**Kick-off memo: press-to-press transfer manipulator**

Our press-shop customers still move blanks by hand between neighbouring presses. We need a five-axis pedestal manipulator that stands between two presses: lift, swing, reach, turnover and tool rotation. It takes a blank from one die, turns it over if required, and lays it in the next. We plan 300 a year.

**Work**
- Payload 5 kg: cups and blank.
- Lift 350 mm at 940 mm/s; swing ±135° at 225°/s; reach 500 mm at 1,000 mm/s.
- Turnover ±180° at 225°/s, possible at any reach; tool ±180° at 360°/s.
- Repeatability ±0.3 mm at the blank.

**Fit**
- Die centres lie 1,500 mm from the swing axis. The tool flange must work from 1,250 to 1,500 mm above the floor.
- The outer 650 mm of arm, with its gripper frame but without cups, may be 125 mm high at most.
- Tool flange to ISO 9409-1-31.5-4-M5. Customers set the gripper frame for each blank and add cups.
- Pedestal within 900 × 1,100 mm of floor and 360 kg, without floor anchors, because lines get rearranged.

**Supplies and surroundings**
- 220 V single phase, 3 kW installed; air at 0.5 MPa.
- Oil mist and metal dust.

**Safety**
- Power loss must leave every axis held, and work resumes without referencing.
- Stop function to ISO 13849-1, PL d.
- If the swing runs away at full speed, the arm must stop before it points straight back, where the operator stands.

**Cost**
Works cost €9,000 including drives and controls; product-specific tooling €10,000 in total. Processes and suppliers are open.

## Design

## What the brief loads

I estimate 52 kg for column and swing drive, 24 for the beam, 12 for the carriage head, 10 for the arm, 2 for the tool and 5 for payload.

- **Lift:** 105 kg × 9.81 = 1,030 N, held all day.
- **Reach:** 29 kg moves at 1 m/s.
- **Swing:** 5 kg at 1.70 m is 14.4 kg m². With the rest, about 32, and 35 including the motor side: ½ × 35 × 3.93² ≈ 270 J.
- **Gravity at full reach:** about 26 kg m × 9.81 = 255 N m about the swing axis.

## Choosing what moves

| Choice | Taken | Rejected, and why |
|---|---|---|
| Layout | Lifting column, swinging beam | Jointed arm: its shoulder gears hold 255 N m continuously; here rails and bearings do |
| Reach | Carriage on a fixed beam | Sliding beam: 53 kg at 600 N needs 44 mm to stop, against 24 mm for 29 kg |
| Reach drive | Toothed belt | Second ball screw: also works, but costs more |
| Swing gear | Strain wave, 80:1 | Planetary with 3 arcmin play: 1.5 mm at 1.70 m |
| Tool motor | Under the hood | At the tip: motor and gearbox add 113 mm of height in the die |
| Structure | Cut plate, weldments, one extrusion | Castings: patterns use up the tooling money at 300 a year |

## Lifting 105 kg

The column is a 190 × 220 mm welded steel box with 6 mm walls. It rides on two size 25 rails, and a 25 × 20 ball screw lifts it. The motor gives 4.8 N m × 2π / 0.020 m = 1,500 N, or about 1,300 N after losses. Full speed is 2,820 rpm. An angular contact pair at the bottom carries the load; the top bearing's outer ring slides so that the warm screw can grow.

## Swinging, and failing to stop

The reducer is rated 118 N m, 304 peak. From full speed at full reach, braking alone needs 270 / 304 rad = 51°. A ±135° range has no room for that, so buffers are sized for all the energy of a coasting arm. A drive that ignored a limit input would add up to 3 × 2.4 N m × 80 × 0.4 rad = 230 J, so each switch at ±137° feeds one of the swing drive's two safe-torque-off inputs, and either cuts the torque. Switch and drive take 2 + 8 = 10 ms of the 3 / 225 s = 13 ms before the buffer, in which the motor adds at most 576 N m × 0.0393 rad = 22.6 J. A tripped arm is turned back by hand, its brake held open by a service lead from the 24 V supply.

Two 280 J polyurethane buffers stand 135 mm from the axis on a steel wedge. A lug under the hub meets them at ±140°, and full squeeze ends near 163°. Because the lug is bolted to the hub, the reducer's teeth have to stop only the motor side. I estimate 23 kN at worst from a coasting arm, and more from one under power, which overloads the buffer. On the 20 × 60 mm finger that gives 23,000 × 41 / 4,000 = 236 MPa nominal, below C45's yield of about 305, though the fillet will yield locally.

## Turning over above the beam

If the arm rolled about its own axis, the hood's top corner would sweep 140 mm and strike the beam. I raise the spindle 42 mm above the arm, near the hood's middle. The sweep becomes 100 mm and clears the beam's end blocks by 40 mm and the turnover motor beside it by 42.

The worst holding torque comes with the tool turned sideways. Payload 25 mm off the frame's middle and 74 mm from the flange takes 5 × 9.81 × 0.30 = 14.7 N m; tool and arm add at most 9. The drive gives 25.

## A slim arm into the die

The arm is a 70 × 45 × 3 mm tube, 750 mm of it exposed. Payload bends it about 0.6 mm at the tool axis, equally each cycle, so teaching absorbs it. A steel-cord belt inside drives the tool shaft. With the arm on its side a payload as far off needs 5 × 9.81 × 0.243 = 11.9 N m, and the frame about 2 more; 14 are available.

The reach motor gives 1.27 × 3.2 / 0.0175 = 232 N, about 205 after losses, and 600 N peak.

## Making 300 a year

| Pieces | Material | Process and what it asks |
|---|---|---|
| Base plate, lift frame | S235 | Laser-cut plate and sawn tube; rail and screw seats cut after welding |
| Column | S235 | Welded box, milled, drilled in a jig |
| Beam | 6063-T6 | Own extrusion with belt channels; rail seats routed |
| Arm tube | 6063-T6 | Sawn, drilled |
| Hub | 6061-T6 | Turned, then milled |
| End blocks, head plates, tip | 6061-T6 | Milled; paired bearing seats in the drive and tip blocks in one set-up |
| Spindle, shafts | C45 | Turned, keyed, journals ground |
| Stop wedge; lug | C45 | Sawn; milled |
| Covers, hood, cabinet | DC01 | Laser or punch, bend; hood, belt and front covers welded |
| Gripper bars | 6061-T6 | Sawn flat bar, slotted |

Mass sits low: the 19 mm base plate weighs 87 kg. At 30 mm it would weigh 138 and take the machine past 360 kg.

Servos, gearboxes, rails, screw, bearings, belts, chains, buffers and switchgear are bought. Every motor has a spring brake and an absolute encoder with battery backup.

## Cables through two hollow axes

Nine lines pass through a 30 mm plastic tube in the swing reducer. Four continue through the spindle. They lie free for 0.8 m, so a half turn twists them 225° per metre. Cable chains serve lift and reach. A felt wiper seals the column's front and sides, and covers enclose the turnover and reach-reduction belts.

A two-channel relay removes the press enable at once; after 0.5 s it opens the drives' safe-torque-off inputs and closes the brakes.

## Building and servicing it

1. Frame, rails, screw, carriage and column.
2. Swing drive, stop and hub, then the cables through it, before the beam's saddle closes their duct.
3. Beam, assembled on the bench with its belt.
4. Arm and head, built around the spindle.
5. Electrics, rest of the harness, covers, tool.

A hatch reaches the swing motor; its belt is set from outside. The rear door hangs on keyholes, and the front cover pulls forward past the column.

## Check against the brief

| Target | Verdict |
|---|---|
| 5 kg payload | Not shown: with its centre 25 mm off the frame's middle, turnover takes 23.7 of 25 N m and tool 13.9 of 14, on estimated masses. Weigh them, have the tool motor's torque confirmed (100 W at 5,000 rpm is only 0.19 N m, and 13.9 takes 0.22), and fit a stronger tool drive if short; motor heating to be tested |
| Strokes | Met: 350 and 500 mm between switches, ±135°, ±180° twice |
| Speeds | Met by gearing: lift 2,820, swing and turnover 3,000, reach 1,745 of 3,000 rpm, tool 3,750 of 5,000, with the turnover motor's rated speed to be confirmed; at full reach the swing needs about 51° to reach 225°/s |
| Turnover at any reach | Met for the arm with its frame pointing outward; a frame turned back toward the beam, or a large blank, needs its own clearance check |
| Laying a turned blank in the next die | Missed: after a half turn the blank lies on top of the cups, so the arm can't lay it in the die. A peg stand ahead of that die must hold it while the arm turns back and regrips it from above; its height must be worked out with the cups, which must hold the blank well under (1,572 − 1,424) / 2 = 74 mm from the flange |
| Die centre 1,500 mm | Met: frame centre reaches 1,696 |
| Flange height | Met with the tool below the arm: 1,222 to 1,572 mm; missed when turned over: 1,424 to 1,774 mm, so the stand must keep this pose out of the dies |
| 125 mm height | Met: 112 mm over screw heads, along the outer 678 mm of arm |
| Tool flange | Met: four M5 on 31.5 mm, 20 mm pilot, 5 mm pin. Setting the frame is missed: the spider plate needs holes for other bar angles, and three bars a cup holder |
| ±0.3 mm | To be tested, once the errors of gears, belts and arm are summed: the swing alone may take 0.6 arcmin |
| Floor space | Met: 780 × 987 mm with door handle |
| 360 kg | 320 estimated; to be weighed |
| No anchors | To be tested: a hard reach stop at full height gives 600 N × 1.6 m = 960 N m for 48 ms against about (325 × 0.31 − 26) × 9.81 = 730 N m sideways, and may rock the feet; it needs gentler braking or wider-set feet |
| 3 kW, 220 V | Missed as installed load: motors total 2.95 kW, and 3.4 A × 24 V = 0.08 kW makes 3.03 before losses. Ask the buyer whether a cap in the controller will do; input to be tested |
| 0.5 MPa air | Met at the 0.5 MPa regulator; pressure left at the vacuum generator to be worked out |
| Oil mist and dust | To be tested; the reach belt's channel is open on top and needs a cover strip, fan and louvres need filters |
| Held on power loss, no referencing | Met by brakes and encoders while belts are whole for lift (12 N m against 3.3) and the unloaded swing and reach; turnover and tool brakes need 0.30 and 0.22 N m at the motor, ratings to be confirmed |
| PL d | To be tested, after calculating failure rates and diagnostic coverage of both channels |
| Runaway swing | Missed under power: a coasting arm should stop near 163°, still to be tested, but a motor that pushes until the ±137° switches have cut its torque brings 270 + 23 = 293 J against the buffer's 280. Each buffer must take well over 293 J in the same angle, with wedge and lug to suit its force |
| €9,000; €10,000 tooling | Not costed; belt reach, cut plate and the lack of castings serve them |

**Weak spots, to be cured**
- The swing buffer has only 10 J in hand for a coasting arm, and is 293 − 280 = 13 J short under power. An unbraked hit at full reach may throw the blank, slip bolted joints and shift the machine. It also puts roughly 19 kN on each spindle bearing, beyond its static rating of about 11.6. Lug, screws, bearings and zeros must be checked afterwards, and the spindle bearings replaced. A fixed screen must shield the operator from 5 kg at 1.70 × 3.93 = 6.7 m/s, and the buffer test must include the machine's own turn on the floor.
- The reach buffer is rated 15 J against 14.5 J of moving mass, without the motor side or its 600 N push, so it relies on the switch 35 mm before it. A stronger buffer must replace it.
- The lift brake acts through the motor belt. If that belt breaks, the column falls, so the belt needs regular inspection and the ball screw a spring brake of its own, well above 1,030 × 0.020 / 2π = 3.3 N m, which a belt-break sensor also closes.

**Not yet in the model that follows**
- Holding up its release: screw brake with belt-break sensor, stronger reach buffers, stronger swing buffers with wedge and lug, operator's screen, air filters, belt strip.
- Needed to free a tripped swing: service lead.
- Needed to set the gripper frame: more holes in the spider plate, three more cup holders.
- Needed before a line turns blanks: peg stand.

design.py (build123d, millimetres) builds the pieces and their assembly, and ends with product, the parts list, where each made piece names the folder of its shop programs. Its other words: bodies: what moves as one, the first standing still; joins: how the copies of a body hold; joints: a tree, each at 0 in the pose drawn; stops: copies that meet at the end of a range; couples: gears, screws, belts and cables; cables: drawn only; order: each copy with the way it comes from, and how far; show: about six seconds of the product at work; slings: cloth or cord fast to two bodies; yearly: how many are made in a year; spec: the ratings, loads, sizes and flows of such a product; drives: what moves each axis; tools: tool points with their payload. Part 1 of 5:

FILE: design.py
"""Five-axis pedestal stamping transfer manipulator: lift, swing, reach, turnover and tool rotation."""
import math
from functools import cache

from build123d import *


X, Y, Z = Vector(1, 0, 0), Vector(0, 1, 0), Vector(0, 0, 1)
CUT = Mode.SUBTRACT
LOW = (Align.CENTER, Align.CENTER, Align.MIN)

# ---------------------------------------------------------------- stock and standards
SHEET, PANEL, GUSSET, BRACKET, STRIP = 1.21, 1.52, 1.9, 4.76, 6.35  # sheet gauges
LEAD = 0.5  # lead-in chamfer of bores and shaft ends
PITCH = {3: 0.5, 4: 0.7, 5: 0.8, 6: 1, 8: 1.25, 10: 1.5, 12: 1.75, 16: 2}
CLEARANCE = {3: 3.4, 4: 4.5, 5: 5.5, 6: 6.6, 8: 9, 12: 13.5}
COUNTERBORE = {3: 6.5, 4: 8, 5: 10, 6: 11, 8: 15}
CAP, BUTTON, SUNK, GRUB = "ISO4762", "ISO7380", "ISO10642", "ISO4026"
HEADS = {CAP: {3: (5.5, 3, 2.5), 4: (7, 4, 3), 5: (8.5, 5, 4), 6: (10, 6, 5), 8: (13, 8, 6), 12: (18, 12, 10)},  # diameter, height, key
         BUTTON: {3: (5.7, 1.65, 2), 4: (7.6, 2.2, 2.5), 5: (9.5, 2.75, 3)}, SUNK: {3: (6.72, 1.86, 2)}}
BEARINGS = {6002: (15, 32, 9), 6004: (20, 42, 12), 6008: (40, 68, 15), 6302: (15, 42, 13), 6901: (12, 24, 6), 6903: (17, 30, 7), 7204: (20, 47, 14)}  # bore, outside, width
TIGHT = 0.02  # interference of bearing rings and dowels in their seats
GROUND = 0.01  # a ground journal lies this much over a bore that is pressed on, or under one that slides on and is clamped
WASHERS = {5: (5.3, 10, 1), 6: (6.4, 12, 1.6), 8: (8.4, 16, 1.6)}  # ISO 7089: bore, outside, thickness
KEYS = {12: (4, 1.5), 14: (5, 2), 15: (5, 2), 16: (5, 2), 17: (5, 2), 19: (6, 2.5), 22: (6, 2.5), 40: (6, 2.5)}
DOWEL, DOWEL_LENGTH = 6, 16
TAKE_UP = 1.5  # a motor slides this far each way to set its belt
BELT_PITCH, BELT_LAND, BELT_BACK, BELT_TOOTH = 5, 0.57, 1.17, 1.9  # HTD 5M: land and back from the pitch line


def pitch_radius(teeth):
    return teeth * BELT_PITCH / (2 * math.pi)


class Belt:
    """A toothed belt stage: teeth of its two pulleys and of the belt, and its width. span is the centre distance that these give."""

    def __init__(self, first, second, teeth, width):
        self.first, self.second, self.teeth, self.width = first, second, teeth, width
        self.wide = width + 5  # pulleys, over their flanges
        r1, r2 = pitch_radius(first), pitch_radius(second)
        self.span = teeth * BELT_PITCH / 2
        for _ in range(30):
            self.slant = math.asin((r2 - r1) / self.span)
            self.span = (teeth * BELT_PITCH - math.pi * (r1 + r2) - 2 * self.slant * (r2 - r1)) / (2 * math.cos(self.slant))


LIFT_BELT = Belt(36, 36, 80, 25)  # screw to motor
SWING_BELT = Belt(40, 40, 74, 15)  # reducer to motor
REDUCTION_BELT = Belt(64, 20, 106, 15)  # reach shaft to motor
REACH_BELT = Belt(22, 22, 352, 20)  # idler to reach shaft
TURNOVER_BELT = Belt(60, 24, 112, 25)  # spindle to gearbox
TOOL_BELT = Belt(30, 24, 360, 15)  # tool shaft to gearbox

LIFT, REACH = (-70, 350), (-256, 314)
OVERRUN = 35  # each slide's switches end its working stroke this far before the buffers: 350 of lift, 500 of reach.
SWING_ANGLE, SWING_STOP = 80, 140  # it works to 135 degrees each side of straight ahead
SWING_TRIP = 137  # here its overtravel switches open
SWING = (90 - SWING_ANGLE - SWING_STOP, 90 - SWING_ANGLE + SWING_STOP)
TURNOVER, TOOL_TURN = (-180, 180), (-180, 180)
SCREW_LEAD, SWING_RATIO, TURNOVER_GEAR, TOOL_GEAR = 20, 80, 32, 50

# ---------------------------------------------------------------- base and cabinet: origin on the floor, on the swing axis
DECK, BASE_T, BASE_X, BASE_Y = 112, 19.05, 390, (-357, 393)
FOOT_INSET, FOOT_D, FOOT_RIM, FOOT_DOME, STUD, STUD_TOP = 80, 160, 24, 34, 16, 133
SOLE_D, SOLE_T = 146, 3
CABINET_X, CABINET_FRONT, CABINET_SEAM, CABINET_REAR, CABINET_CHAMFER = 207, -205, 185, 585, 82
CABINET_BOTTOM, CABINET_TOP, SEAM_GAP = 117, 920, 0.5
EAVES, INNER_X = CABINET_TOP - PANEL, CABINET_X - PANEL
FAN_Z, FAN, FAN_HOLES, FAN_WINDOW, FAN_GUARD_T = 262, 80, 71.5, 68, 3
SEAM_SCREW_Y, SEAM_SCREW_Z, CLEAT_Y, CLEAT_Z = 176, (126, 380, 638, 898), -46, 125
LOUVRE, LOUVRE_Y, LOUVRE_Z = (80, 12, 6), (323, 448), [696 + 22 * k for k in range(7)]  # length, width, height
SOCKETS = [(298, 257), (336, 229), (297, 192), (453, 253)]  # y, z on the right side
AIR_INLET, PENDANT, MAINS = (372, 251), (366, 192), (415, 217)
BREAKER, FILTER, ARRESTER = (374, 600), (415, 322), (440, 598)
RESISTOR_AT, RESISTOR = (60, -70), (60, 165, 30)  # on the base plate, in the fan's draught.
DOOR_FLANGE, DOOR_SCREW_Z, STOP_BUTTON = 25, (160, 524, 888), (20, 605)
KEYHOLE, HANDLE_Z, HANDLE = (11, 12), 800, (120, 40, 10)  # eye and drop
EARTH_STUD = (284, 22)

# ---------------------------------------------------------------- lift frame
FOOT_T, FRAME_FOOT_X, FRAME_FOOT_Y = 19.05, 198, (60, 390)
FLOOR = DECK + FOOT_T
RAIL_X, UPRIGHT, UPRIGHT_Y, UPRIGHT_TOP = 122, (60, 100, 8, 12), (138, 238), 880  # tube: across, deep, wall, corner
LIFT_RAIL_Y, LIFT_RAIL_Z, LIFT_RAIL_L = 139, 530, 680
SHELF_T, SHELF_TOP, SHELF_Y, TIE_T, TIE_FRONT = 14, 250, (106, 330), 12.7, 87
SHELF_X, SHELF_UNDER, TIE_TOP = RAIL_X - UPRIGHT[0] / 2, SHELF_TOP - SHELF_T, UPRIGHT_TOP + TIE_T
SCREW_Y, SCREW_D, SCREW_SHOULDER, SCREW_TOP, JOURNAL, SCREW_END = 150, 25, 284, 894, 20, 17
SUPPORT_D, SUPPORT_PILOT, SUPPORT_PCD, SUPPORT_COVER_T, NUT_D, NUT_PCD = 85, 57, 70, 6.35, 47, 60
SUPPORT_FLOOR, SUPPORT_NUT_Z = SCREW_SHOULDER - 2 * BEARINGS[7204][2], SHELF_TOP - 12
LIFT_MOTOR_Y, LIFT_PLATE_T, LIFT_PLATE_HALF = SCREW_Y + LIFT_BELT.span, 9.53, 65
LIFT_MOTOR_Z = SHELF_TOP + LIFT_PLATE_T
LIFT_BELT_Z, PULLEY_WASHER = LIFT_MOTOR_Z - 40, (6.6, 30, 3)  # the motor's shaft ends flush with its pulley
BUFFER_D, BUFFER_H, BUFFER_AT = 25, 30, [(-50, 100), (50, 100)]
LOWER_BUFFER_D, LOWER_BUFFER_H, LOWER_BUFFER_AT = 40, 40, [(-110, 94), (110, 94)]
SWITCH_AT, SWITCH_HOLDER = (60, 124), (24, 16, 72)  # a lift switch looks at the carriage's back; its holder hangs under the shelf or the tie
SWITCH_GAP = 1  # half the sensing range; each round switch is set on its thread
SWITCH_DROPS = (round(SHELF_UNDER - FLOOR - LOWER_BUFFER_H - OVERRUN), BUFFER_H + OVERRUN)
BACKPLATE_Y, BACKPLATE_X, BACKPLATE_Z, POST_Z = 343, 178, (290, 880), (310, 632)
BACK = BACKPLATE_Y + BRACKET  # the face that the electrics stand on
CABLE_SLOT, CABLE_SLOT_X, CABLE_SLOT_Z = (280, 34, 10), 15, 663  # length, height, corner

# ---------------------------------------------------------------- column: drawn in the base's coordinates
COLUMN_X, COLUMN_Y, COLUMN_WALL, COLUMN_CORNER, COLUMN_BOTTOM = 95, (-135, 85), 6, 6, 335
CAP_TOP, CAP_T, CLEAT_T, CLEAT_W = 1026, 19, 9.53, 25
COLUMN_TOP, CLEAT_X = CAP_TOP - CAP_T, COLUMN_X - COLUMN_WALL - CLEAT_W / 2
HATCH_AT, HATCH, HATCH_LEDGE, HATCH_T = (-63, 880), (130, 220), 12, 2.28  # y, z and size, in the left wall.
CARRIAGE_X, CARRIAGE_T, LIFT_BLOCK_Z = 148, 18, (322, 458)
CARRIAGE_Z = (FLOOR + LOWER_BUFFER_H - LIFT[0], UPRIGHT_TOP - BUFFER_H - LIFT[1])
NUT_Z, NUT_BRACKET_H = 420, 45
REDUCER_Z, REDUCER_OD, REDUCER_FLANGE, REDUCER_BODY, REDUCER_PCD = 1040, 147, 21, 115, 132
REDUCER_OUT, REDUCER_LOW, REDUCER_INPUT, REDUCER_BORE, OUTPUT_PCD, INPUT_PCD = 35, -22.5, -29.5, 36, 72, 45  # from its seat
OUTPUT_PILOT, INPUT_PILOT, PILOT_L = 97, 54, 3
SWING_BELT_Z, SWING_MOTOR_Z, SWING_MOTOR_Y = 995, 971, -SWING_BELT.span

# ---------------------------------------------------------------- swing stop and lug: each along its own x from the swing axis
STOP_TURN = 28  # the stop stands this far round from the column's back, at the cap's corner; the lug as far from the beam's front
SWING_BUFFER, SWING_STUD, SWING_BUFFER_R, SWING_BUFFER_Z = (70, 60), (10, 10), 135, 36  # diameter and length of body and stud; its middle from the axis and above the cap
BUFFER_EDGE = 1
POST_X, POST_H, POST_WEDGE, POST_THREAD, STUD_THREAD = (103, 183), 70, 17, 17, 12.5
POST_HOLES = [Vector(124, 0, 0), *[Vector(x, y * s, 0) for x, y in ((152, 8.5), (172, 14.5)) for s in (-1, 1)]]
CAP_EAR = ((50, 72), (POST_X[1] + 4, 32))  # x and half width of its root and its end
FINGER_HALF, FINGER_TIP, FINGER_FILLET, LUG_GAP = 10, 174, 10, 2  # the gap is to the cap
LUG_ROOT_R, LUG_ROOT_Y, LUG_FOOT, SWING_LUG_T = REDUCER_OD / 2 + 2, -32, (34, -58), 16  # the root hangs down outside the reducer's flange; the foot's far corner and thickness
LUG_ROWS, LUG_PITCH = ((66.5, 4), (84, 3)), 16  # radius and count of each row of screws; degrees between them
FLAT_SWITCH, FLAT_SWITCH_HOLE, SWING_SWITCH_R, SWING_SWITCH_SKEW = (28, 8, 5.5), 14, 82, 15
SWITCH_LEAD = 12  # a flat switch's lead goes down this far behind it

# ---------------------------------------------------------------- beam: origin on the swing axis between the rails; the arm points along -x
BEAM_Z, BEAM_X, BEAM_Y, BEAM_H = 1176, (-537, 225), 35, 40
CHANNEL_Y, BEAM_WEB, RAIL_Y = 20, 8, BEAM_Y - 1  # the rails lie in milled seats.
END_H, IDLER_FRONT, DRIVE_REAR = 42, -602, 300
IDLER_X, IDLER_TAKE_UP = -562.5, 7
DRIVE_X = IDLER_X + REACH_BELT.span
DRIVE_POCKET, PULLEY_ROOM, REACH_SHAFT_D = 30, 51, 17
REACH_SHOULDERS = (-DRIVE_POCKET / 2, BEAM_Y - BEARINGS[6302][2])  # y of the bearings' inner faces
REACH_MOTOR_X = DRIVE_X + REDUCTION_BELT.span
REACH_RAIL_X, REACH_RAIL_L = -192, 750
HUB_D, HUB_SHOULDER, SADDLE_T, SADDLE_X, SADDLE_Y = 188, -88, 12.7, 65, (-78, 204)
HUB_BOTTOM, HUB_TOP = REDUCER_Z + REDUCER_OUT - BEAM_Z, -BEAM_H - SADDLE_T
DUCT_W, DUCT_FLOOR, CABLE_TUBE = 48, -83, (34, 30)
LANE, DUCT_Z, COVER_LANE = 6.5, HUB_TOP - 11, 44  # pitch of the cables in a loom; its height in the duct
MOTOR_PLATE_T, REDUCTION_Y = 9.53, 56
LONG_STANDOFF, SHORT_STANDOFF = 80, 30
DRIVE_COVER_X, FAR_COVER_FRONT, DRIVE_COVER_Z = (221, 502), 206, (-72, 55)
DRIVE_COVER_Y = (BEAM_Y - LONG_STANDOFF - SHEET, BEAM_Y, BEAM_Y + MOTOR_PLATE_T + SHORT_STANDOFF + SHEET)
MOTOR_BOX, SMALL_LOUVRE = (88, 80, 79), (40, 9, 4)  # along the beam, high, standing out
BUMPER_X, BUMPER_D, BUMPER_H, BUMPER_GRIP = -583, 22, 22, 13
REACH_BUFFER_Z, DOG = 32, (93, 12)
CHAIN_Y, CHAIN_W, CHAIN_H, CHAIN_R, CHAIN_BEND_X, TRAY_X = 173, 50, 25, 80, -335, (-135, 65)
CHAIN_LOW = -BEAM_H + GUSSET  # underside of the lower run
CHAIN_HIGH = CHAIN_LOW + 2 * CHAIN_R  # underside of the upper run

# ---------------------------------------------------------------- head: origin in the middle of the carriage
HEAD_X, HEAD_L, SIDE_T, SIDE_BOTTOM, TOP_Z = -163, 83, 12.7, -36, (46, 65)
SIDE_Y, BLOCK_X = RAIL_Y + 30, 42  # the blocks' faces and middles
PLATE_T, TAIL_X, ARM_Z = 19, -9, 140.5
ROLL_RISE = 42  # the spindle lies this far above the arm, near the hood's middle, so that the hood rolls right round above the beam.
ROLL_Z = ARM_Z + ROLL_RISE
HEAD_REAR = -HEAD_L + PLATE_T
MOTOR_RISE, NOSE_R, UPPER_SLOPE, LOWER_SLOPE, FAR_Y = -4.5, 50, 7.5, 26.5, 58  # the belt cover's outline
TURNOVER_Y, TURNOVER_Z = -TURNOVER_BELT.span * math.cos(math.radians(MOTOR_RISE)), ROLL_Z + TURNOVER_BELT.span * math.sin(math.radians(MOTOR_RISE))
BELT_COVER_X, TURNOVER_BELT_X, GEARBOX_FACE, CABLE_HOLE = (-77, 70), -37.5, HEAD_REAR, (-74, 94)
GEAR_PLATE_T, CABLES_APART = 6.35, 8
ENTRY_TOP, WRIST_LOOP = 163, (-207, 209)  # of the panel where the cables come in
SPINDLE_BORE, SPINDLE_FLANGE, SPINDLE_PCD, SPINDLE_PILOT, LINER = 25, 72, 58, 36, (22, 20)

# ---------------------------------------------------------------- arm: origin on the tube's axis, at the hood's back
ARM_X, ARM_Y, ARM_H, ARM_WALL, ARM_TIP, ARM_ROOT = -123, 35, 22.5, 3, -946, -126
HOOD_L, HOOD_Y, HOOD_Z, HOOD_SHOULDER, HOOD_CROWN = 196, 63, (-33.5, 134.5), 105.5, 38
CRADLE_X, CRADLE_Y = (-194.5, -20.5), 61.6
ROLL_FACE = CRADLE_X[1] + PLATE_T
NUT_PLATE_T, CLAMP_T, CLAMP_GAP = 6.35, 7.94, 0.5
TOOL_PLATE_Z, TOOL_PLATE_HALF, TOOL_TAKE_UP = (11, 11 + CLAMP_T), 34, (-7, 3)  # slid forward, the belt goes over the flanges.
JACK_SUNK = 8  # the heads of the tool belt's jack screws lie this deep in the roll plate
PORT_Y, PORT_Z, PORT = 28.5, 77, (30, 31, 34)
TOOL_X, TIP_REAR, TIP_SLOT, TIP_FIT = -913, -880, 10.5, 0.1
TOOL_MOTOR_X = TOOL_X + TOOL_BELT.span
TIP_H = ARM_H - ARM_WALL - TIP_FIT
TOOL_SHAFT_TOP = TIP_SLOT + BEARINGS[6901][2]  # the upper bearing's top

# ---------------------------------------------------------------- tool: origin on its axis, level with the arm's
TOOL_FLANGE_Z, TOOL_FLANGE_D, TOOL_PILOT, TOOL_PCD, TOOL_PIN = -59, 40, 20, 31.5, (5, 10)  # ISO 9409-1-31.5-4-M5
CENTRING_RING = (14, TOOL_PILOT, 8)
SPINE_T, SPINE_W, SPINE_TAIL, SPIDER_X, SPIDER, SPIDER_T = 12.7, 40, 100, -218, 112, 9.53
SPINE_Z = TOOL_FLANGE_Z - SPINE_T
BAR = (170, 22, 12.7)
BARS = [(198, 18), (126, 32), (48, 22), (-46, 40)]  # direction and inner end of each bar, as set for the job
BAR_HOLES, HOLDER_AT = (9, 25), 148

# ---------------------------------------------------------------- the links' coordinates
BASE = Location()
BEAM = Location((0, 0, BEAM_Z), (0, 0, SWING_ANGLE))
HEAD = BEAM * Pos(HEAD_X, 0, 0)
ARM = HEAD * Pos(ARM_X, 0, ARM_Z)
TOOL = ARM * Pos(TOOL_X, 0, 0)
FRAMES = {"base": BASE, "column": BASE, "lift screw": BASE, "lift rotor": BASE, "swing input": BASE, "beam": BEAM, "head": HEAD, "arm": ARM, "tool output": ARM, "tool": TOOL}


# ================================================================ features
def facing(point, way, across=None):
    """A place at point whose z looks along way."""
    return Plane(origin=point, z_dir=way, x_dir=across).location


def block(x, y, z, mode=Mode.ADD):
    """A box between limits; a single number stands for both sides of zero."""
    limits = [sorted(v) if isinstance(v, tuple) else (-v, v) for v in (x, y, z)]
    with Locations(tuple(low for low, _ in limits)):
        Box(*(high - low for low, high in limits), align=Align.MIN, mode=mode)


def rod(points, way, d, length, mode=Mode.ADD):
    """Cylinders that start at the points and run along way."""
    with Locations(*[facing(p, way) for p in points]):
        Cylinder(d / 2, length, align=LOW, mode=mode)


def drill(points, way, d, depth):
    """Holes in a face that looks along way."""
    rod(points, -way, d, depth, CUT)


def bore(point, way, d, depth):
    """A seat with its lead-in."""
    drill([point], way, d, depth)
    with Locations(facing(point, -way)):
        Cone(d / 2 + LEAD, d / 2, LEAD, align=LOW, mode=CUT)


def seat(point, way, number):
    """The seat of a bearing's outer ring, and the way through behind its shoulder."""
    small, large, wide = BEARINGS[number]
    bore(point, way, large - TIGHT, wide)
    drill([point], way, round(large - 0.3 * (large - small)), 3 * wide)


def tap(points, way, m, depth, blind=True):
    """Tapped holes; a blind one is drilled on for the tap's lead."""
    drill(points, way, m, depth)
    if blind:
        drill(points, way, round(m - PITCH[m] + 0.001, 1), depth + 2.5 * PITCH[m])


def pocket(point, way, across, length, width, radius, depth):
    """A milled pocket, length along across; a slot if radius is half the width."""
    with BuildSketch(Plane(origin=point, z_dir=way, x_dir=across)) as shape:
        SlotOverall(length, width) if radius == width / 2 else RectangleRounded(length, width, radius)
    extrude(shape.sketch, amount=depth, dir=-way, mode=CUT)


def slot(point, way, along, width, depth, travel=TAKE_UP):
    """A hole drawn out to both sides."""
    pocket(point, way, along, width + 2 * travel, width, width / 2, depth)


def prism(plane, points, length, radius=0, mode=Mode.ADD):
    """An outline on a plane, extruded along the plane's normal."""
    with BuildSketch(plane) as shape:
        Polygon(*points, align=None)
        if radius:
            fillet(shape.vertices(), radius)
    extrude(shape.sketch, amount=length, dir=plane.z_dir, mode=mode)


def turned(profile, mode=Mode.ADD):
    """A profile of (radius, z) revolved about z. A third number chamfers that corner."""
    points = []
    for k, (r, z, *edge) in enumerate(profile):
        here = Vector(r, z)
        points += [here + (Vector(*profile[j % len(profile)][:2]) - here).normalized() * edge[0] for j in (k - 1, k + 1)] if edge else [here]
    with BuildSketch(Plane.XZ) as shape:
        Polygon(*points, align=None)
    revolve(shape.sketch, Axis.Z, mode=mode)


def folded(plane, points, t, length, radii=None):
    """Bent sheet: one face runs through the points, the metal lies to their left. The inner radius is t unless radii are given."""
    points = [Vector(*p) for p in points]
    runs = [(b - a).normalized() for a, b in zip(points, points[1:])]
    left = [Z.cross(run) for run in runs]
    edges, ends = [], []
    for depth in (0, t):
        at = points[0] + left[0] * depth
        ends.append(at)
        for k, inner in enumerate(radii or [t] * (len(points) - 2)):
            turn = math.copysign(1, runs[k].cross(runs[k + 1]).Z)
            reach = inner + t if turn > 0 else inner
            middle = (left[k] + left[k + 1]).normalized()
            centre = points[k + 1] + middle * (turn * reach / middle.dot(left[k]))
            a, b, c = (centre + v * (depth - turn * reach) for v in (left[k], middle, left[k + 1]))
            edges += [Edge.make_line(at, a), Edge.make_three_point_arc(a, b, c)]
            at = c
        ends.append(points[-1] + left[-1] * depth)
        edges.append(Edge.make_line(at, ends[-1]))
    edges += [Edge.make_line(ends[0], ends[2]), Edge.make_line(ends[1], ends[3])]
    extrude(plane * Face(Wire(edges)), amount=length, dir=plane.z_dir)


def tray(plane, length, width, depth, t, open_end=False):
    """A sheet with its edges folded up along the plane's normal, centred on the plane; the -x end may stay open. The corners close to 0.3."""
    x, y, bend, gap = length / 2, width / 2, 2 * t, t + 0.2
    start = -x if open_end else -x + bend
    with BuildPart() as sheet:
        folded(Plane.YZ.offset(start), [(-y, depth), (-y, 0), (y, 0), (y, depth)], t, x - bend - start)
        folded(Plane.XZ.offset(bend - y), ([(-x, 0)] if open_end else [(-x, depth), (-x, 0)]) + [(x, 0), (x, depth)], t, 2 * (y - bend))
        for side in (1, -1):
            block((-x if open_end else gap - x, x - gap), (side * y, side * (y - t)), (bend + t, depth))
        for side in (1,) if open_end else (1, -1):
            block((side * x, side * (x - t)), y - gap, (bend + t, depth))
    add(plane.location * sheet.part)


def louvres(places, size, t):
    """Punched louvres. Each place lies on the outer face, z outward; the mouth looks along its -y."""
    length, width, high = size
    with BuildPart() as hood:
        with BuildSketch(Plane.YZ):
            Polygon((-width / 2, -t - 1), (width / 2, -t - 1), (width / 2, 0), (-width / 2, high), align=None)
        extrude(amount=length / 2, both=True)
        with BuildSketch(Plane.XZ):
            Polygon((-length / 2, -t - 1), (length / 2, -t - 1), (length / 2, 0), (length / 2 - high, high), (high - length / 2, high), (-length / 2, 0), align=None)
        extrude(amount=width, both=True, mode=Mode.INTERSECT)
    with Locations(*places):
        add(split(hood.part, Plane.XY.offset(-t), mode=Mode.PRIVATE))
        add(Pos(0, 0, -t) * hood.part, mode=CUT)


def hexagon(point, way, flats, length, mode=Mode.ADD):
    with BuildSketch(Plane(origin=point, z_dir=way)) as shape:
        RegularPolygon(flats / 2, 6, major_radius=False)
    extrude(shape.sketch, amount=length, mode=mode)


def grid(x, y, z):
    """Every combination of the values; a list gives several, a number one."""
    xs, ys, zs = (v if isinstance(v, (list, tuple)) else [v] for v in (x, y, z))
    return [Vector(a, b, c) for a in xs for b in ys for c in zs]


def both(value, about=0):
    return [about - value, about + value]


def circle(place, diameter, count, start=0):
    """A bolt circle in the xy plane of a place."""
    return [(place * Rot(0, 0, start + 360 * k / count) * Pos(diameter / 2, 0, 0)).position for k in range(count)]


def spot(frame, *point):
    """A point of a link, in the product's coordinates."""
    return (frame * Pos(*point)).position


def aim(frame, way):
    """A direction of a link, in the product's coordinates."""
    return spot(frame, way) - frame.position


def thread(d, start, end, male=False, pitch=None):
    return {"male": male, "d": d, "pitch": pitch or PITCH[d], "from": list(start), "to": list(end)}


class Screws:
    """A set of like screws in a link's coordinates. The heads bear at the points and look along way; grip is what lies between head and thread.
    washer: how far under the head each has its washer."""
    every = []

    def __init__(self, link, kind, m, length, way, points, grip, frame=None, washer=None):
        self.link, self.kind, self.m, self.length, self.way, self.grip, self.washer = link, kind, m, length, way, grip, washer
        self.points, self.frame, self.size = [Vector(p) for p in points], frame or FRAMES[link], f"{kind} M{m}x{length}"
        self.piece = {CAP: "Cap screw", BUTTON: "Button screw", SUNK: "Countersunk screw", GRUB: "Set screw"}[kind] + f" M{m}x{length}"
        before = sum(len(other.points) for other in Screws.every if other.size == self.size)
        self.names = [f"{self.piece}-{before + k + 1}" for k in range(len(points))]
        before = sum(len(other.washers) for other in Screws.every if other.m == m)
        self.washers = [f"Washer M{m}-{before + k + 1}" for k in range(len(points)) if washer is not None]
        Screws.every.append(self)

    def at(self, depth):
        return [p - self.way * depth for p in self.points]

    def clear(self, sunk=0):
        """Cuts the clearance holes, and counterbores if the heads are sunk."""
        drill(self.points, self.way, CLEARANCE[self.m], self.grip)
        if sunk:
            rod(self.points, self.way, COUNTERBORE[self.m], sunk, CUT)
        if self.kind == SUNK:
            rim, throat = HEADS[SUNK][self.m][0] / 2, CLEARANCE[self.m] / 2
            with Locations(*[facing(p, -self.way) for p in self.points]):
                Cone(rim, throat, rim - throat, align=LOW, mode=CUT)

    def slot(self, along, sunk=0, travel=TAKE_UP):
        """Cuts slots in place of the clearance holes, and sunk ones for washer and head."""
        for point in self.points:
            slot(point, self.way, along, CLEARANCE[self.m], self.grip, travel)
            if sunk:
                slot(point + self.way * sunk, self.way, along, WASHERS[self.m][1] + 1, sunk + WASHERS[self.m][2], travel)

    def tap(self, through=0):
        """Cuts the tapped holes: blind, or through a wall of that thickness."""
        tap(self.at(self.grip), self.way, self.m, through or math.ceil(self.length - self.grip + 1.5 * PITCH[self.m]), not through)


class Dowels:
    """Dowel pins across a joint face. They are pressed into host, the piece behind the face, which looks along way."""
    every = []

    def __init__(self, link, host, way, points):
        self.link, self.host, self.way, self.points, self.frame = link, host, way, points, FRAMES[link]
        before = sum(len(other.points) for other in Dowels.every)
        self.names = [f"Dowel-{before + k + 1}" for k in range(len(points))]
        Dowels.every.append(self)

    def ream(self, pressed, through=0):
        for point in self.points:
            bore(point, self.way if pressed else -self.way, DOWEL - TIGHT if pressed else DOWEL + TIGHT, through or DOWEL_LENGTH / 2 + 1)


class Servo:
    """Catalogue sizes of a servo motor: flange, length, pilot, bolt circle, screw, flange thickness, shaft and its length, and how far its plugs lie behind the flange."""

    def __init__(self, size, length, pilot, pcd, m, flange, shaft, reach, plugs):
        self.size, self.length, self.pilot, self.pcd, self.m, self.flange, self.shaft, self.reach = size, length, pilot, pcd, m, flange, shaft, reach
        self.plugs = [Vector(size / 2 + 14, 0, -back) for back in plugs]  # power, encoder


class Rail:
    """Catalogue sizes of a profile rail and its block."""

    def __init__(self, length, width, height, m, sink, top, gap, wide, body, long, steel, holes, deep):
        self.length, self.width, self.height, self.m, self.sink, self.top, self.gap = length, width, height, m, sink, top, gap
        self.wide, self.body, self.long, self.steel, self.holes, self.deep = wide, body, long, steel, holes, deep
        count = int((length - 14) // 60) + 1
        self.stations = [60 * (k - (count - 1) / 2) for k in range(count)]
        self.taps = grid(both(holes[0] / 2), both(holes[1] / 2), top)


LIFT_SERVO = Servo(130, 210, 110, 145, 8, 12, 22, 55, (52, 126))
SWING_SERVO = Servo(80, 180, 70, 90, 6, 8, 19, 34, (35, 84))
REACH_SERVO = Servo(60, 150, 50, 70, 5, 7, 14, 31, (29, 69))
TURNOVER_SERVO = Servo(60, 118, 50, 70, 5, 7, 16, 39, (30, 71))  # its shaft is the gearbox's
TOOL_SERVO = Servo(60, 78, 50, 70, 5, 7, 8, 25, (26, 56))
TURNOVER_GEARBOX, TOOL_GEARBOX = (100, 40, 52, 5), (35, 62, 55, 4)  # length, pilot, bolt circle, thread
TOOL_OUTPUT = (40, 22, 12)  # flange, bolt circle and spigot of the tool's gearbox
LIFT_RAIL = Rail(LIFT_RAIL_L, 23, 22, 6, 9, 36, 5.5, 48, 48, 84, 58, (35, 35), 8)
REACH_RAIL = Rail(REACH_RAIL_L, 20, 17.5, 5, 8.5, 30, 4.6, 63, 42, 77.5, 50.5, (40, 53), 10)
NIPPLE_AT = facing((REACH_RAIL.long / 2, 0, REACH_RAIL.top - 5), X, Y)  # on a reach block's outer end

# ================================================================ places
# A belt stage lies in the xy plane of its place, first pulley at the origin, second on +x.
LIFT_STAGE = facing((0, SCREW_Y, LIFT_BELT_Z), -Z, Y)
SWING_STAGE = facing((0, 0, SWING_BELT_Z), Z, -Y)
REDUCTION_STAGE = BEAM * facing((DRIVE_X, REDUCTION_Y, 0), Y, X)
REACH_STAGE = BEAM * facing((IDLER_X, 0, 0), Y, X)
TURNOVER_STAGE = HEAD * facing((TURNOVER_BELT_X, 0, ROLL_Z), X, (0, TURNOVER_Y, TURNOVER_Z - ROLL_Z))
TOOL_STAGE = ARM * facing((TOOL_X, 0, 0), -Z, X)
# Each pulley: place (x through its key), teeth, belt, bore, body
PULLEYS = {
    "Screw pulley": (LIFT_STAGE * Rot(0, 0, 180), LIFT_BELT.first, LIFT_BELT, SCREW_END, "lift screw"),
    "Lift motor pulley": (LIFT_STAGE * Pos(LIFT_BELT.span, 0, 0), LIFT_BELT.second, LIFT_BELT, LIFT_SERVO.shaft, "lift rotor"),
    "Swing motor pulley": (SWING_STAGE * Pos(SWING_BELT.span, 0, 0), SWING_BELT.second, SWING_BELT, SWING_SERVO.shaft, "swing rotor"),
    "Reach pulley": (REACH_STAGE * Pos(REACH_BELT.span, 0, 0) * Rot(0, 0, 180), REACH_BELT.second, REACH_BELT, REACH_SHAFT_D, "reach shaft"),
    "Reduction pulley": (REDUCTION_STAGE * Rot(0, 0, 180), REDUCTION_BELT.first, REDUCTION_BELT, 15, "reach shaft"),
    "Reach motor pulley": (REDUCTION_STAGE * Pos(REDUCTION_BELT.span, 0, 0), REDUCTION_BELT.second, REDUCTION_BELT, REACH_SERVO.shaft, "reach rotor"),
    "Spindle pulley": (TURNOVER_STAGE * Rot(0, 0, -90), TURNOVER_BELT.first, TURNOVER_BELT, 40, "arm"),
    "Turnover gear pulley": (TURNOVER_STAGE * Pos(TURNOVER_BELT.span, 0, 0), TURNOVER_BELT.second, TURNOVER_BELT, TURNOVER_SERVO.shaft, "turnover output"),
    "Tool pulley": (TOOL_STAGE, TOOL_BELT.first, TOOL_BELT, 12, "tool"),
}
UNFLANGED = ("Screw pulley", "Reduction pulley", "Spindle pulley")  # an endless belt slides onto these from the side; its other pulley guides it
LIFT_MOTOR_AT = facing((0, LIFT_MOTOR_Y, LIFT_MOTOR_Z), -Z, Y)
SWING_MOTOR_AT = facing((0, SWING_MOTOR_Y, SWING_MOTOR_Z), Z, -Y)
REACH_MOTOR_AT = facing((REACH_MOTOR_X, BEAM_Y, 0), Y, X)
TURNOVER_GEAR_AT = facing((GEARBOX_FACE, TURNOVER_Y, TURNOVER_Z), X, -Z)
TOOL_GEAR_AT = facing((TOOL_MOTOR_X, 0, TOOL_PLATE_Z[1] - PILOT_L), -Z, X)
LIFT_MOTOR, SWING_MOTOR, REACH_MOTOR = LIFT_MOTOR_AT, SWING_MOTOR_AT * Rot(0, 0, -90), BEAM * REACH_MOTOR_AT * Rot(0, 0, 180)  # x through the plugs
TURNOVER_MOTOR, TOOL_MOTOR = HEAD * TURNOVER_GEAR_AT * Pos(0, 0, -TURNOVER_GEARBOX[0]), ARM * TOOL_GEAR_AT * Pos(0, 0, -TOOL_GEARBOX[0]) * Rot(0, 0, -90)
GEAR_PLATE_AT = facing((GEARBOX_FACE, TURNOVER_Y, TURNOVER_Z), X, (0, TURNOVER_Y, TURNOVER_Z - ROLL_Z))  # x away from the spindle
SWITCH_HOLDERS = [facing((*SWITCH_AT, z), -Z, X) for z in (SHELF_UNDER, UPRIGHT_TOP)]
LIFT_RAILS = [facing((x, LIFT_RAIL_Y, LIFT_RAIL_Z), -Y, Z) for x in both(RAIL_X)]
LIFT_BLOCKS = [facing(p, -Y, Z) for p in grid(both(RAIL_X), LIFT_RAIL_Y, LIFT_BLOCK_Z)]
FEET = grid(both(BASE_X - FOOT_INSET), [BASE_Y[0] + FOOT_INSET, BASE_Y[1] - FOOT_INSET], 0)
SIDES = (-1, 1)  # near and far, or left and right
REACH_BLOCKS = [HEAD * facing((BLOCK_X * end, RAIL_Y * s, 0), Y * s, X * end) for s in SIDES for end in SIDES]
HEAD_SWITCH_AT = (35, -27.5)
# A switch dog begins where the head's switch stands at the end of the working stroke, and runs on outward.
DOGS = [Location((HEAD_X + HEAD_SWITCH_AT[0] - end + OVERRUN * s, HEAD_SWITCH_AT[1], BEAM_H), (0, 0, 90 + 90 * s)) for end, s in zip(REACH, SIDES)]
ANCHOR_X = (BEAM_X[0] + BUFFER_H - HEAD_X + REACH[1], BEAM_X[1] - BUFFER_H - HEAD_X + REACH[0])  # the belt anchor's ends meet the buffers
SWING_STOP_AT, SWING_LUG_AT = Location((0, 0, CAP_TOP), (0, 0, 90 + STOP_TURN)), Location((0, 0, HUB_SHOULDER), (0, 0, 180 + STOP_TURN))
# The lug's finger meets a buffer's inner edge first, and lies parallel to the post's flank when the buffer is fully squeezed
BUFFER_SWEEP = math.radians(180 - POST_WEDGE - SWING_STOP)
POST_SEAT = SWING_BUFFER[1] - ((SWING_BUFFER_R - SWING_BUFFER[0] / 2 + BUFFER_EDGE) * math.sin(BUFFER_SWEEP) - FINGER_HALF) / math.cos(BUFFER_SWEEP)  # then from the finger's middle to the flank
POST_FLANKS = [Rot(0, 0, -POST_WEDGE * s) * facing((SWING_BUFFER_R, POST_SEAT * s, SWING_BUFFER_Z), -Y * s) for s in SIDES]
# An edge of the lug's root comes over each swing switch at the trip angle, and the root covers it to the end of the buffer's stroke
SWING_SWITCHES = [SWING_STOP_AT * Rot(0, 0, math.degrees(math.asin(edge / SWING_SWITCH_R)) - (180 - SWING_TRIP) * s)
                  * Location((SWING_SWITCH_R, 0, LUG_GAP - SWITCH_GAP), (0, 0, -90 - SWING_SWITCH_SKEW)) for edge, s in zip((LUG_ROOT_Y, FINGER_HALF), SIDES)]
SWITCH_TAIL = FLAT_SWITCH[0] - FLAT_SWITCH[1] / 2
HATCH_PLACE = facing((-COLUMN_X, *HATCH_AT), -X, Y)
BAR_PLACES = [Pos(SPIDER_X, 0, SPINE_Z) * Rot(0, 0, angle) * Pos(start, 0, 0) for angle, start in BARS]
HOLDER = BAR_PLACES[-1] * Pos(HOLDER_AT, 0, 0)
BLOCK_FACE_Y = COLUMN_Y[1] + CARRIAGE_T
LIFT_CHAIN_W, LIFT_CHAIN_BEND_Z, LIFT_CHAIN_FIXED_Z, LIFT_CHAIN_MOVING_Z = 86, 290, 490, 345
LIFT_CHAIN_X = (-RAIL_X - UPRIGHT[0] / 2 - BRACKET - CHAIN_H / 2, COLUMN_WALL - COLUMN_X + CHAIN_H / 2)  # middles of the fixed and the moving leg
CHAIN_FIXED_X, CHAIN_MOVING_X, CHAIN_TAB = -20, 10, 26  # on the beam and on the head; length of the end brackets
# Units on the backplate: x, z of the middle, width, height, depth.
UNITS = {"Lift drive": (-128, 780, 85, 170, 180), "Swing drive": (-46, 780, 55, 170, 180), "Tool drive": (16, 780, 45, 170, 165),
         "Reach drive": (73, 780, 45, 170, 165), "Turnover drive": (130, 780, 45, 170, 165),
         "Controller": (-110, 545, 120, 130, 80), "Power supply": (-15, 545, 40, 130, 113), "Safety relay": (34.5, 545, 45, 100, 115),
         "Contactor": (86, 545, 45, 80, 90), "Terminal strip": (40, 380, 100, 50, 45), "Air regulator": (125, 380, 40, 80, 45)}
DRIVES = list(UNITS)[:5]
BOARD, BOARD_AT, BOARD_STANDOFF = (110, 110, 1.6), (-95, 385), 10
BOARD_HOLES = grid(both(BOARD[0] / 2 - 5), both(BOARD[1] / 2 - 5), 0)
BOARD_PLUGS = {"supply": (-32, -45), "control": (-46, 4), "fan": (32, -45), **{drive: (46, 36 - 16 * k) for k, drive in enumerate(DRIVES)}}  # a brake plug for each drive
BOARD_PLACE = facing((BOARD_AT[0], BACK + BOARD_STANDOFF, BOARD_AT[1]), Y, -X)
NEAR_STANDOFFS, FAR_STANDOFFS = [(246, 47.5), (366, 47.5), (246, -48)], [(330, 47.5), (330, -50), (462, 0)]  # x, z on the reach motor plate
SERRATED = (5.3, 10, 0.6)  # these washers bite into the bare spots under the lugs of door and front cover
# Earth lugs, z off the metal and x along the wire: base plate; then frame with rear box, backplate, door and front cover
EARTH_LUGS = [Location((*EARTH_STUD, DECK), (0, 0, -27)), facing((-60, 372, FLOOR + PANEL), Z, Y), facing((-30, BACK, 315), Y, X),
              facing((-120, CABINET_REAR - PANEL - SERRATED[2], 230), -Y, X), facing((SERRATED[2] - INNER_X, 100, 230), X, Y)]
LUG_T, LOOM_TIE = 0.8, Pos(COLUMN_WALL - COLUMN_X, LANE / 2, 600)
LOOM_TIE_HOLES = grid(0, both(19), 0)
GENERATOR_AT, GENERATOR = Location((-159, -6, ARM_H + CLAMP_T), (0, 0, 90)), (50, 22, 44)
GENERATOR_HOLES = grid(both(GENERATOR[0] / 2 + 6), 0, 3)


def cover_outline(inset, bottom):
    """Corners of the belt cover's outline in (y, z), from its near foot over the nose to its far foot."""
    up, down, r = math.radians(UPPER_SLOPE), math.radians(LOWER_SLOPE), NOSE_R - inset
    top = Vector(TURNOVER_Y - r * math.sin(up), TURNOVER_Z + r * math.cos(up))
    low = Vector(TURNOVER_Y - r * math.sin(down), TURNOVER_Z - r * math.cos(down))
    nose = top - Vector(math.cos(up), math.sin(up)) * (r / math.tan((up + down) / 2))
    far = FAR_Y - inset
    return [(low.X + (low.Y - bottom) / math.tan(down), bottom), (nose.X, nose.Y), (far, top.Y + (far - top.X) * math.tan(up)), (far, bottom)]


def on_slope(angle, along):
    """A point on the cover's outside, along a slope from where it leaves the nose, and the way that it looks. A negative angle is the lower slope."""
    run = Vector(0, math.cos(math.radians(angle)), math.sin(math.radians(angle)))
    out = X.cross(run) * math.copysign(1, angle)
    return out, [Vector(BELT_COVER_X[0] + 6, TURNOVER_Y, TURNOVER_Z) + out * NOSE_R + run * along]


# ================================================================ screws and dowels
FRAME_BOLTS = Screws("base", CAP, 12, 35, Z, grid(both(172), [80, 130, 180, 230], FLOOR), FOOT_T)
LIFT_RAIL_SCREWS = Screws("base", CAP, 6, 20, -Y, grid(both(RAIL_X), LIFT_RAIL_Y - 13, [LIFT_RAIL_Z + s for s in LIFT_RAIL.stations]), 13)
SUPPORT_SCREWS = Screws("base", CAP, 6, 50, Z, circle(Pos(0, SCREW_Y, SCREW_SHOULDER + SUPPORT_COVER_T), SUPPORT_PCD, 4, 45), SCREW_SHOULDER + SUPPORT_COVER_T - SHELF_TOP)
TOP_CAP_SCREWS = Screws("base", CAP, 6, 20, Z, circle(Pos(0, SCREW_Y, TIE_TOP + 10), 60, 4, 45), 10)
LIFT_MOTOR_SCREWS = Screws("base", CAP, 8, 20, Z, circle(Pos(0, LIFT_MOTOR_Y, LIFT_MOTOR_Z + LIFT_SERVO.flange), LIFT_SERVO.pcd, 4, 45), LIFT_SERVO.flange)
LIFT_PLATE_SCREWS = Screws("base", CAP, 8, 25, -Z, grid(both(76), both(40, LIFT_MOTOR_Y), SHELF_UNDER - WASHERS[8][2]), SHELF_T + WASHERS[8][2], washer=0)
TENSION_BAR_SCREWS = Screws("base", CAP, 5, 16, Y, grid(both(18), SHELF_Y[1] + STRIP, SHELF_TOP - SHELF_T / 2), STRIP)
LIFT_JACK_SCREWS = Screws("base", CAP, 5, 25, Y, grid(both(35), SHELF_Y[1] + STRIP, SHELF_TOP + LIFT_PLATE_T / 2), SHELF_Y[1] + STRIP - LIFT_MOTOR_Y - LIFT_PLATE_HALF)
# A screw and washer in each shaft's end carry the lift's pulleys
SCREW_END_SCREW, MOTOR_END_SCREW = (Screws(link, CAP, 6, 16, -Z, [(0, y, LIFT_BELT_Z - LIFT_BELT.wide / 2 - PULLEY_WASHER[2])], PULLEY_WASHER[2] + short)
                                    for link, y, short in (("lift screw", SCREW_Y, 1), ("lift rotor", LIFT_MOTOR_Y, 0)))
SWITCH_HOLDER_HOLES = grid(both(7), 0, 0)
SWITCH_HOLDER_SCREWS = [Screws("base", CAP, 4, 25, Z, [spot(place, p - Z * t) for p in SWITCH_HOLDER_HOLES], t) for place, t in zip(SWITCH_HOLDERS, (SHELF_T, TIE_T))]
LIFT_BRACKET_SCREWS = Screws("base", CAP, 6, 12, -X, grid(LIFT_CHAIN_X[0] + CHAIN_H / 2, [165, 211], LIFT_CHAIN_FIXED_Z + 13), BRACKET)
LIFT_CHAIN_SCREWS = Screws("base", CAP, 4, 8, -X, grid(LIFT_CHAIN_X[0] + CHAIN_H / 2 - 2, both(LIFT_CHAIN_W / 2 - 8), LIFT_CHAIN_FIXED_Z + 13), 2)
POST_SCREWS = Screws("base", CAP, 8, 120, Y, grid(both(RAIL_X), BACK, POST_Z), BACK - UPRIGHT_Y[1])
FLOOR_SCREWS = Screws("base", CAP, 8, 16, Z, grid(both(170), [275, 370], FLOOR + PANEL), PANEL)
CLEAT_SCREWS = Screws("base", CAP, 6, 25, Z, grid(both(INNER_X - 12), both(16, CLEAT_Y), DECK + 13), 13)
SEAM_SCREWS = [Screws("base", CAP, 5, 8, X * s, grid(CABINET_X * s, SEAM_SCREW_Y, SEAM_SCREW_Z), PANEL) for s in SIDES]
SKIRT_SCREWS = [Screws("base", CAP, 5, 8, X * s, grid(CABINET_X * s, CLEAT_Y, CLEAT_Z), PANEL) for s in SIDES]
DOOR_SCREWS = Screws("base", BUTTON, 5, 8, Y, grid(both(CABINET_X - 16), CABINET_REAR, DOOR_SCREW_Z), PANEL)
HANDLE_SCREWS = Screws("base", BUTTON, 5, 10, -Y, grid(both(HANDLE[0] / 2), CABINET_REAR - PANEL, HANDLE_Z), PANEL)
FAN_SCREWS = Screws("base", CAP, 4, 35, -Y, grid(both(FAN_HOLES / 2), CABINET_FRONT, both(FAN_HOLES / 2, FAN_Z)), PANEL + FAN_GUARD_T + 25)
BREAKER_SCREWS = Screws("base", BUTTON, 3, 6, X, grid(CABINET_X, BREAKER[0], both(25, BREAKER[1])), PANEL)
FILTER_SCREWS = Screws("base", BUTTON, 3, 6, X, grid(CABINET_X, both(57, FILTER[0]), FILTER[1]), PANEL)
ARRESTER_SCREWS = Screws("base", BUTTON, 3, 6, X, [(CABINET_X, ARRESTER[0] + 35 * s, ARRESTER[1] - 27 * s) for s in SIDES], PANEL)
RESISTOR_SCREWS = Screws("base", CAP, 4, 10, Z, grid(RESISTOR_AT[0], both(RESISTOR[1] / 2 + 6, RESISTOR_AT[1]), DECK + 2), 2)
EARTH_SCREW, FRAME_EARTH, BACKPLATE_EARTH = (Screws("base", CAP, 5, length, aim(lug, Z), [spot(lug, 0, 0, LUG_T)], LUG_T + under) for lug, length, under in zip(EARTH_LUGS, (8, 10, 6), (0, PANEL, 0)))
DOOR_EARTH, COVER_EARTH = (Screws("base", BUTTON, 5, 10, aim(lug, -Z), [spot(lug, 0, 0, -SERRATED[2] - PANEL)], PANEL + SERRATED[2] + LUG_T) for lug in EARTH_LUGS[3:])
UNIT_SCREWS = Screws("base", BUTTON, 4, 6, Y, [(x, BACK + 2, z + s * (h / 2 + 7)) for x, z, w, h, d in UNITS.values() for s in SIDES], 2)
BOARD_SCREWS = Screws("base", BUTTON, 3, 6, Y, [spot(BOARD_PLACE, p + Z * BOARD[2]) for p in BOARD_HOLES], BOARD[2])

LIFT_BLOCK_SCREWS = Screws("column", CAP, 6, 25, -Y, [spot(place, p + Z * CARRIAGE_T) for place in LIFT_BLOCKS for p in LIFT_RAIL.taps], CARRIAGE_T)
NUT_SCREWS = Screws("column", CAP, 6, 25, -Z, [p for k, p in enumerate(circle(Pos(0, SCREW_Y, NUT_Z - 12), NUT_PCD, 12)) if k in (1, 5, 7, 11)], 12)
NUT_BRACKET_SCREWS = Screws("column", CAP, 8, 20, -Y, grid(both(33), COLUMN_Y[1] + 9, [NUT_Z + 12, NUT_Z + 33]), 9)

COLUMN_SCREWS = Screws("column", CAP, 6, 25, Y, grid(both(78), BLOCK_FACE_Y, [350 + 34 * k for k in range(5)]), CARRIAGE_T)
LOOM_TIE_SCREWS = Screws("column", BUTTON, 4, 12, -X, [spot(LOOM_TIE, p - X * COLUMN_WALL) for p in LOOM_TIE_HOLES], COLUMN_WALL)
COLUMN_CHAIN_SCREWS = Screws("column", CAP, 4, 12, -X, grid(-COLUMN_X, both(LIFT_CHAIN_W / 2 - 8), LIFT_CHAIN_MOVING_Z + 13), COLUMN_WALL)
HATCH_SCREWS = Screws("column", SUNK, 3, 6, -X, [spot(HATCH_PLACE, p) for p in grid(both((HATCH[0] - HATCH_LEDGE) / 2), [-85, 0, 85], 0)], HATCH_T)
CAP_SCREWS = Screws("column", CAP, 8, 20, Z, grid(both(CLEAT_X), [-108, -45, 60], CAP_TOP - 9), CAP_T - 9)
STOP_POST_SCREWS = Screws("column", CAP, 8, 25, -Z, [spot(SWING_STOP_AT, p - Z * (CAP_T - 9)) for p in POST_HOLES], CAP_T - 9)
SWING_SWITCH_SCREWS = Screws("column", SUNK, 3, 12, Z, [spot(place, FLAT_SWITCH_HOLE, 0, 0) for place in SWING_SWITCHES], FLAT_SWITCH[2])
REDUCER_SCREWS = Screws("column", CAP, 5, 45, Z, circle(Pos(0, 0, REDUCER_Z + REDUCER_FLANGE), REDUCER_PCD, 12), REDUCER_Z + REDUCER_FLANGE - CAP_TOP)
SWING_BRACKET_SCREWS = Screws("column", CAP, 6, 25, Z, grid(both(49), [-113, -66], CAP_TOP - 7), CAP_T - 7, washer=0)
SWING_MOTOR_SCREWS = Screws("column", CAP, 6, 16, -Z, circle(Pos(0, SWING_MOTOR_Y, SWING_MOTOR_Z - SWING_SERVO.flange), SWING_SERVO.pcd, 4, 45), SWING_SERVO.flange)
INPUT_SCREWS = Screws("swing input", CAP, 4, 30, -Z, circle(Pos(0, 0, SWING_BELT_Z - SWING_BELT.wide / 2), INPUT_PCD, 6), REDUCER_Z + REDUCER_INPUT - SWING_BELT_Z + SWING_BELT.wide / 2)

HUB_SCREWS = Screws("beam", CAP, 5, 20, Z, circle(Pos(0, 0, HUB_BOTTOM + 12), OUTPUT_PCD, 12), 12)
LUG_HOLES = [spot(Rot(0, 0, -LUG_PITCH * k), r, 0, 0) for r, count in LUG_ROWS for k in range(count)]
LUG_GRIP = HUB_TOP - 9 - HUB_SHOULDER
LUG_SCREWS = Screws("beam", CAP, 8, 40, Z, [spot(SWING_LUG_AT, p + Z * LUG_GRIP) for p in LUG_HOLES], LUG_GRIP)
SADDLE_SCREWS = Screws("beam", CAP, 6, 20, Z, grid([-45, 0, 45], both(64), -BEAM_H - 6.5), SADDLE_T - 6.5)
BEAM_SCREWS = Screws("beam", CAP, 6, 20, -Z, grid([-52, 0, 52], both(27.5), HUB_TOP + 6.5), SADDLE_T - 6.5)
IDLER_BLOCK_SCREWS = Screws("beam", CAP, 6, 70, -X, grid(IDLER_FRONT + 7, both(27.5), both(32)), BEAM_X[0] - IDLER_FRONT - 7)
DRIVE_BLOCK_SCREWS = Screws("beam", CAP, 6, 80, X, grid(DRIVE_REAR - 7, both(27.5), both(32)), DRIVE_REAR - 7 - BEAM_X[1])
TENSION_SCREWS = Screws("beam", CAP, 4, 45, -X, grid(IDLER_FRONT, both(18.5), 0), IDLER_X - 6 - IDLER_FRONT)
REACH_RAIL_SCREWS = [Screws("beam", CAP, 5, 16, Y * s, grid([REACH_RAIL_X + x for x in REACH_RAIL.stations], (RAIL_Y + 9) * s, 0), 9) for s in SIDES]
BUMPER_SCREWS = [Screws("beam", CAP, 6, 20, Y * s, [(BUMPER_X, (BEAM_Y + BUMPER_GRIP) * s, 0)], BUMPER_GRIP) for s in SIDES]
MOTOR_PLATE_SCREWS = Screws("beam", CAP, 5, 12, Y, grid(both(24, DRIVE_X), BEAM_Y + 4, both(20)), 4)
REACH_MOTOR_SCREWS = Screws("beam", CAP, 5, 16, -Y, circle(REACH_MOTOR_AT * Pos(0, 0, -REACH_SERVO.flange), REACH_SERVO.pcd, 4, 45), REACH_SERVO.flange + 4)
NEAR_COVER_SCREWS = Screws("beam", BUTTON, 4, 6, -Y, [(x, DRIVE_COVER_Y[0], z) for x, z in NEAR_STANDOFFS], SHEET)
SPACER_SCREWS = Screws("beam", CAP, 6, 20, -Y, grid(both(23, DRIVE_X), DRIVE_COVER_Y[0], -5), -BEAM_Y - DRIVE_COVER_Y[0])
FAR_COVER_SCREWS = Screws("beam", BUTTON, 4, 6, Y, [(x, DRIVE_COVER_Y[2], z) for x, z in FAR_STANDOFFS], SHEET)
TRAY_SCREWS = Screws("beam", CAP, 4, 12, Z, grid(CHAIN_FIXED_X + 13, both(CHAIN_W / 2 - 8, CHAIN_Y), CHAIN_LOW + 2), 2 + GUSSET)
TRAY_END_SCREW = Screws("beam", BUTTON, 5, 8, Z, [(45, CHAIN_Y, CHAIN_LOW)], GUSSET)
DOG_HOLES = grid([DOG[0] - 30, DOG[0] - 10], 0, GUSSET)
DOG_SCREWS = Screws("beam", BUTTON, 4, 8, Z, [spot(place, p) for place in DOGS for p in DOG_HOLES], GUSSET)

SIDE_BLOCK_SCREWS = [Screws("head", CAP, 6, 16, Y * s, grid([x for at in both(BLOCK_X) for x in both(REACH_RAIL.holes[0] / 2, at)], (SIDE_Y + 6.2) * s, both(REACH_RAIL.holes[1] / 2)), 6.2) for s in SIDES]
TOP_SCREWS = Screws("head", CAP, 6, 25, Z, grid([0, 42, 76], both(SIDE_Y + SIDE_T / 2 - 0.6), TOP_Z[1] - 7), TOP_Z[1] - 7 - TOP_Z[0])
ANCHOR_Z = pitch_radius(REACH_BELT.first) + BELT_BACK
CLAMP_Z = pitch_radius(REACH_BELT.first) - BELT_LAND - BELT_TOOTH
BELT_CLAMP_SCREWS = Screws("head", CAP, 4, 30, Z, grid([12, 72], both(14.5), TOP_Z[0] - 6), TOP_Z[0] - 6 - CLAMP_Z)
ANCHOR_SCREWS = Screws("head", CAP, 6, 25, Z, grid([24, 42, 60], 0, TOP_Z[1] - 7), TOP_Z[1] - 7 - TOP_Z[0])
HEAD_PLATE_SCREWS = Screws("head", CAP, 8, 25, -Z, grid(-HEAD_L + PLATE_T / 2, [-48, -2, 44], TOP_Z[0] + 9), 10)
TAIL_PLATE_SCREWS = Screws("head", CAP, 8, 25, -Z, grid(TAIL_X + PLATE_T / 2, both(30), TOP_Z[0] + 9), 10)
GEARBOX_SCREWS = Screws("head", CAP, 5, 16, X, circle(TURNOVER_GEAR_AT * Pos(0, 0, GEAR_PLATE_T), TURNOVER_GEARBOX[2], 4, 45), GEAR_PLATE_T)
GEAR_PLATE_HOLES = circle(Pos(0, 0, GEAR_PLATE_T), 78, 4, 90)[:3]  # clear of the belt's runs
GEAR_PLATE_SCREWS = Screws("head", CAP, 5, 16, X, [spot(GEAR_PLATE_AT, p + Z * WASHERS[5][2]) for p in GEAR_PLATE_HOLES], GEAR_PLATE_T + WASHERS[5][2], washer=0)
COVER_INSET = SHEET + 0.2
BELT_COVER_SCREWS = [Screws("head", BUTTON, 4, 10, *where, COVER_INSET) for where in (on_slope(-LOWER_SLOPE, 70), on_slope(UPPER_SLOPE, 150), (Y, [(BELT_COVER_X[0] + 6, FAR_Y, 200)]))]
ENTRY_SCREWS = [Screws("head", BUTTON, 4, 10, Y, grid(x, FAR_Y, levels), COVER_INSET) for x, levels in ((BELT_COVER_X[0] + 6, [100, 145]), (TAIL_X + PLATE_T / 2, 145))]
CHAIN_BRACKET_SCREWS = Screws("head", CAP, 5, 12, Z, grid([-22, 22], 69, TOP_Z[1] + BRACKET), BRACKET)
HEAD_CHAIN_SCREWS = Screws("head", CAP, 4, 8, Z, grid(CHAIN_MOVING_X + 13, both(CHAIN_W / 2 - 8, CHAIN_Y), CHAIN_HIGH + 2), 2)

SPINDLE_SEAT = facing((ROLL_FACE, 0, ROLL_RISE), X, Y)
SPINDLE_SCREWS = Screws("arm", CAP, 6, 25, X, circle(SPINDLE_SEAT * Pos(0, 0, 12), SPINDLE_PCD, 6), 12)
ROLL_PLATE_SCREWS = Screws("arm", CAP, 8, 25, X, grid(ROLL_FACE - 9, both(44), [-23, 11]), PLATE_T - 9)
NUT_PLATE_SCREWS = Screws("arm", CAP, 6, 10, -Z, grid([-257, -236, -215], both(24), -ARM_H), ARM_WALL)
CRADLE_SCREWS = Screws("arm", CAP, 6, 16, -Z, grid([-180, -140], both(24), HOOD_Z[0] + 6.5), -ARM_H - HOOD_Z[0] - 6.5 + ARM_WALL)
ARM_CLAMP_SCREWS = Screws("arm", CAP, 6, 20, Z, grid([-180, -138], both(48), ARM_H + CLAMP_T), CLAMP_T + CLAMP_GAP)
TOOL_PLATE_SCREWS = Screws("arm", CAP, 5, 16, Z, grid(both(20, TOOL_MOTOR_X), both(44), TOOL_PLATE_Z[1] + WASHERS[5][2]), CLAMP_T + WASHERS[5][2], washer=0)
TOOL_JACK_SCREWS = Screws("arm", CAP, 4, 45, X, grid(ROLL_FACE - JACK_SUNK, both(30), sum(TOOL_PLATE_Z) / 2), ROLL_FACE - JACK_SUNK - TOOL_MOTOR_X - TOOL_PLATE_HALF)
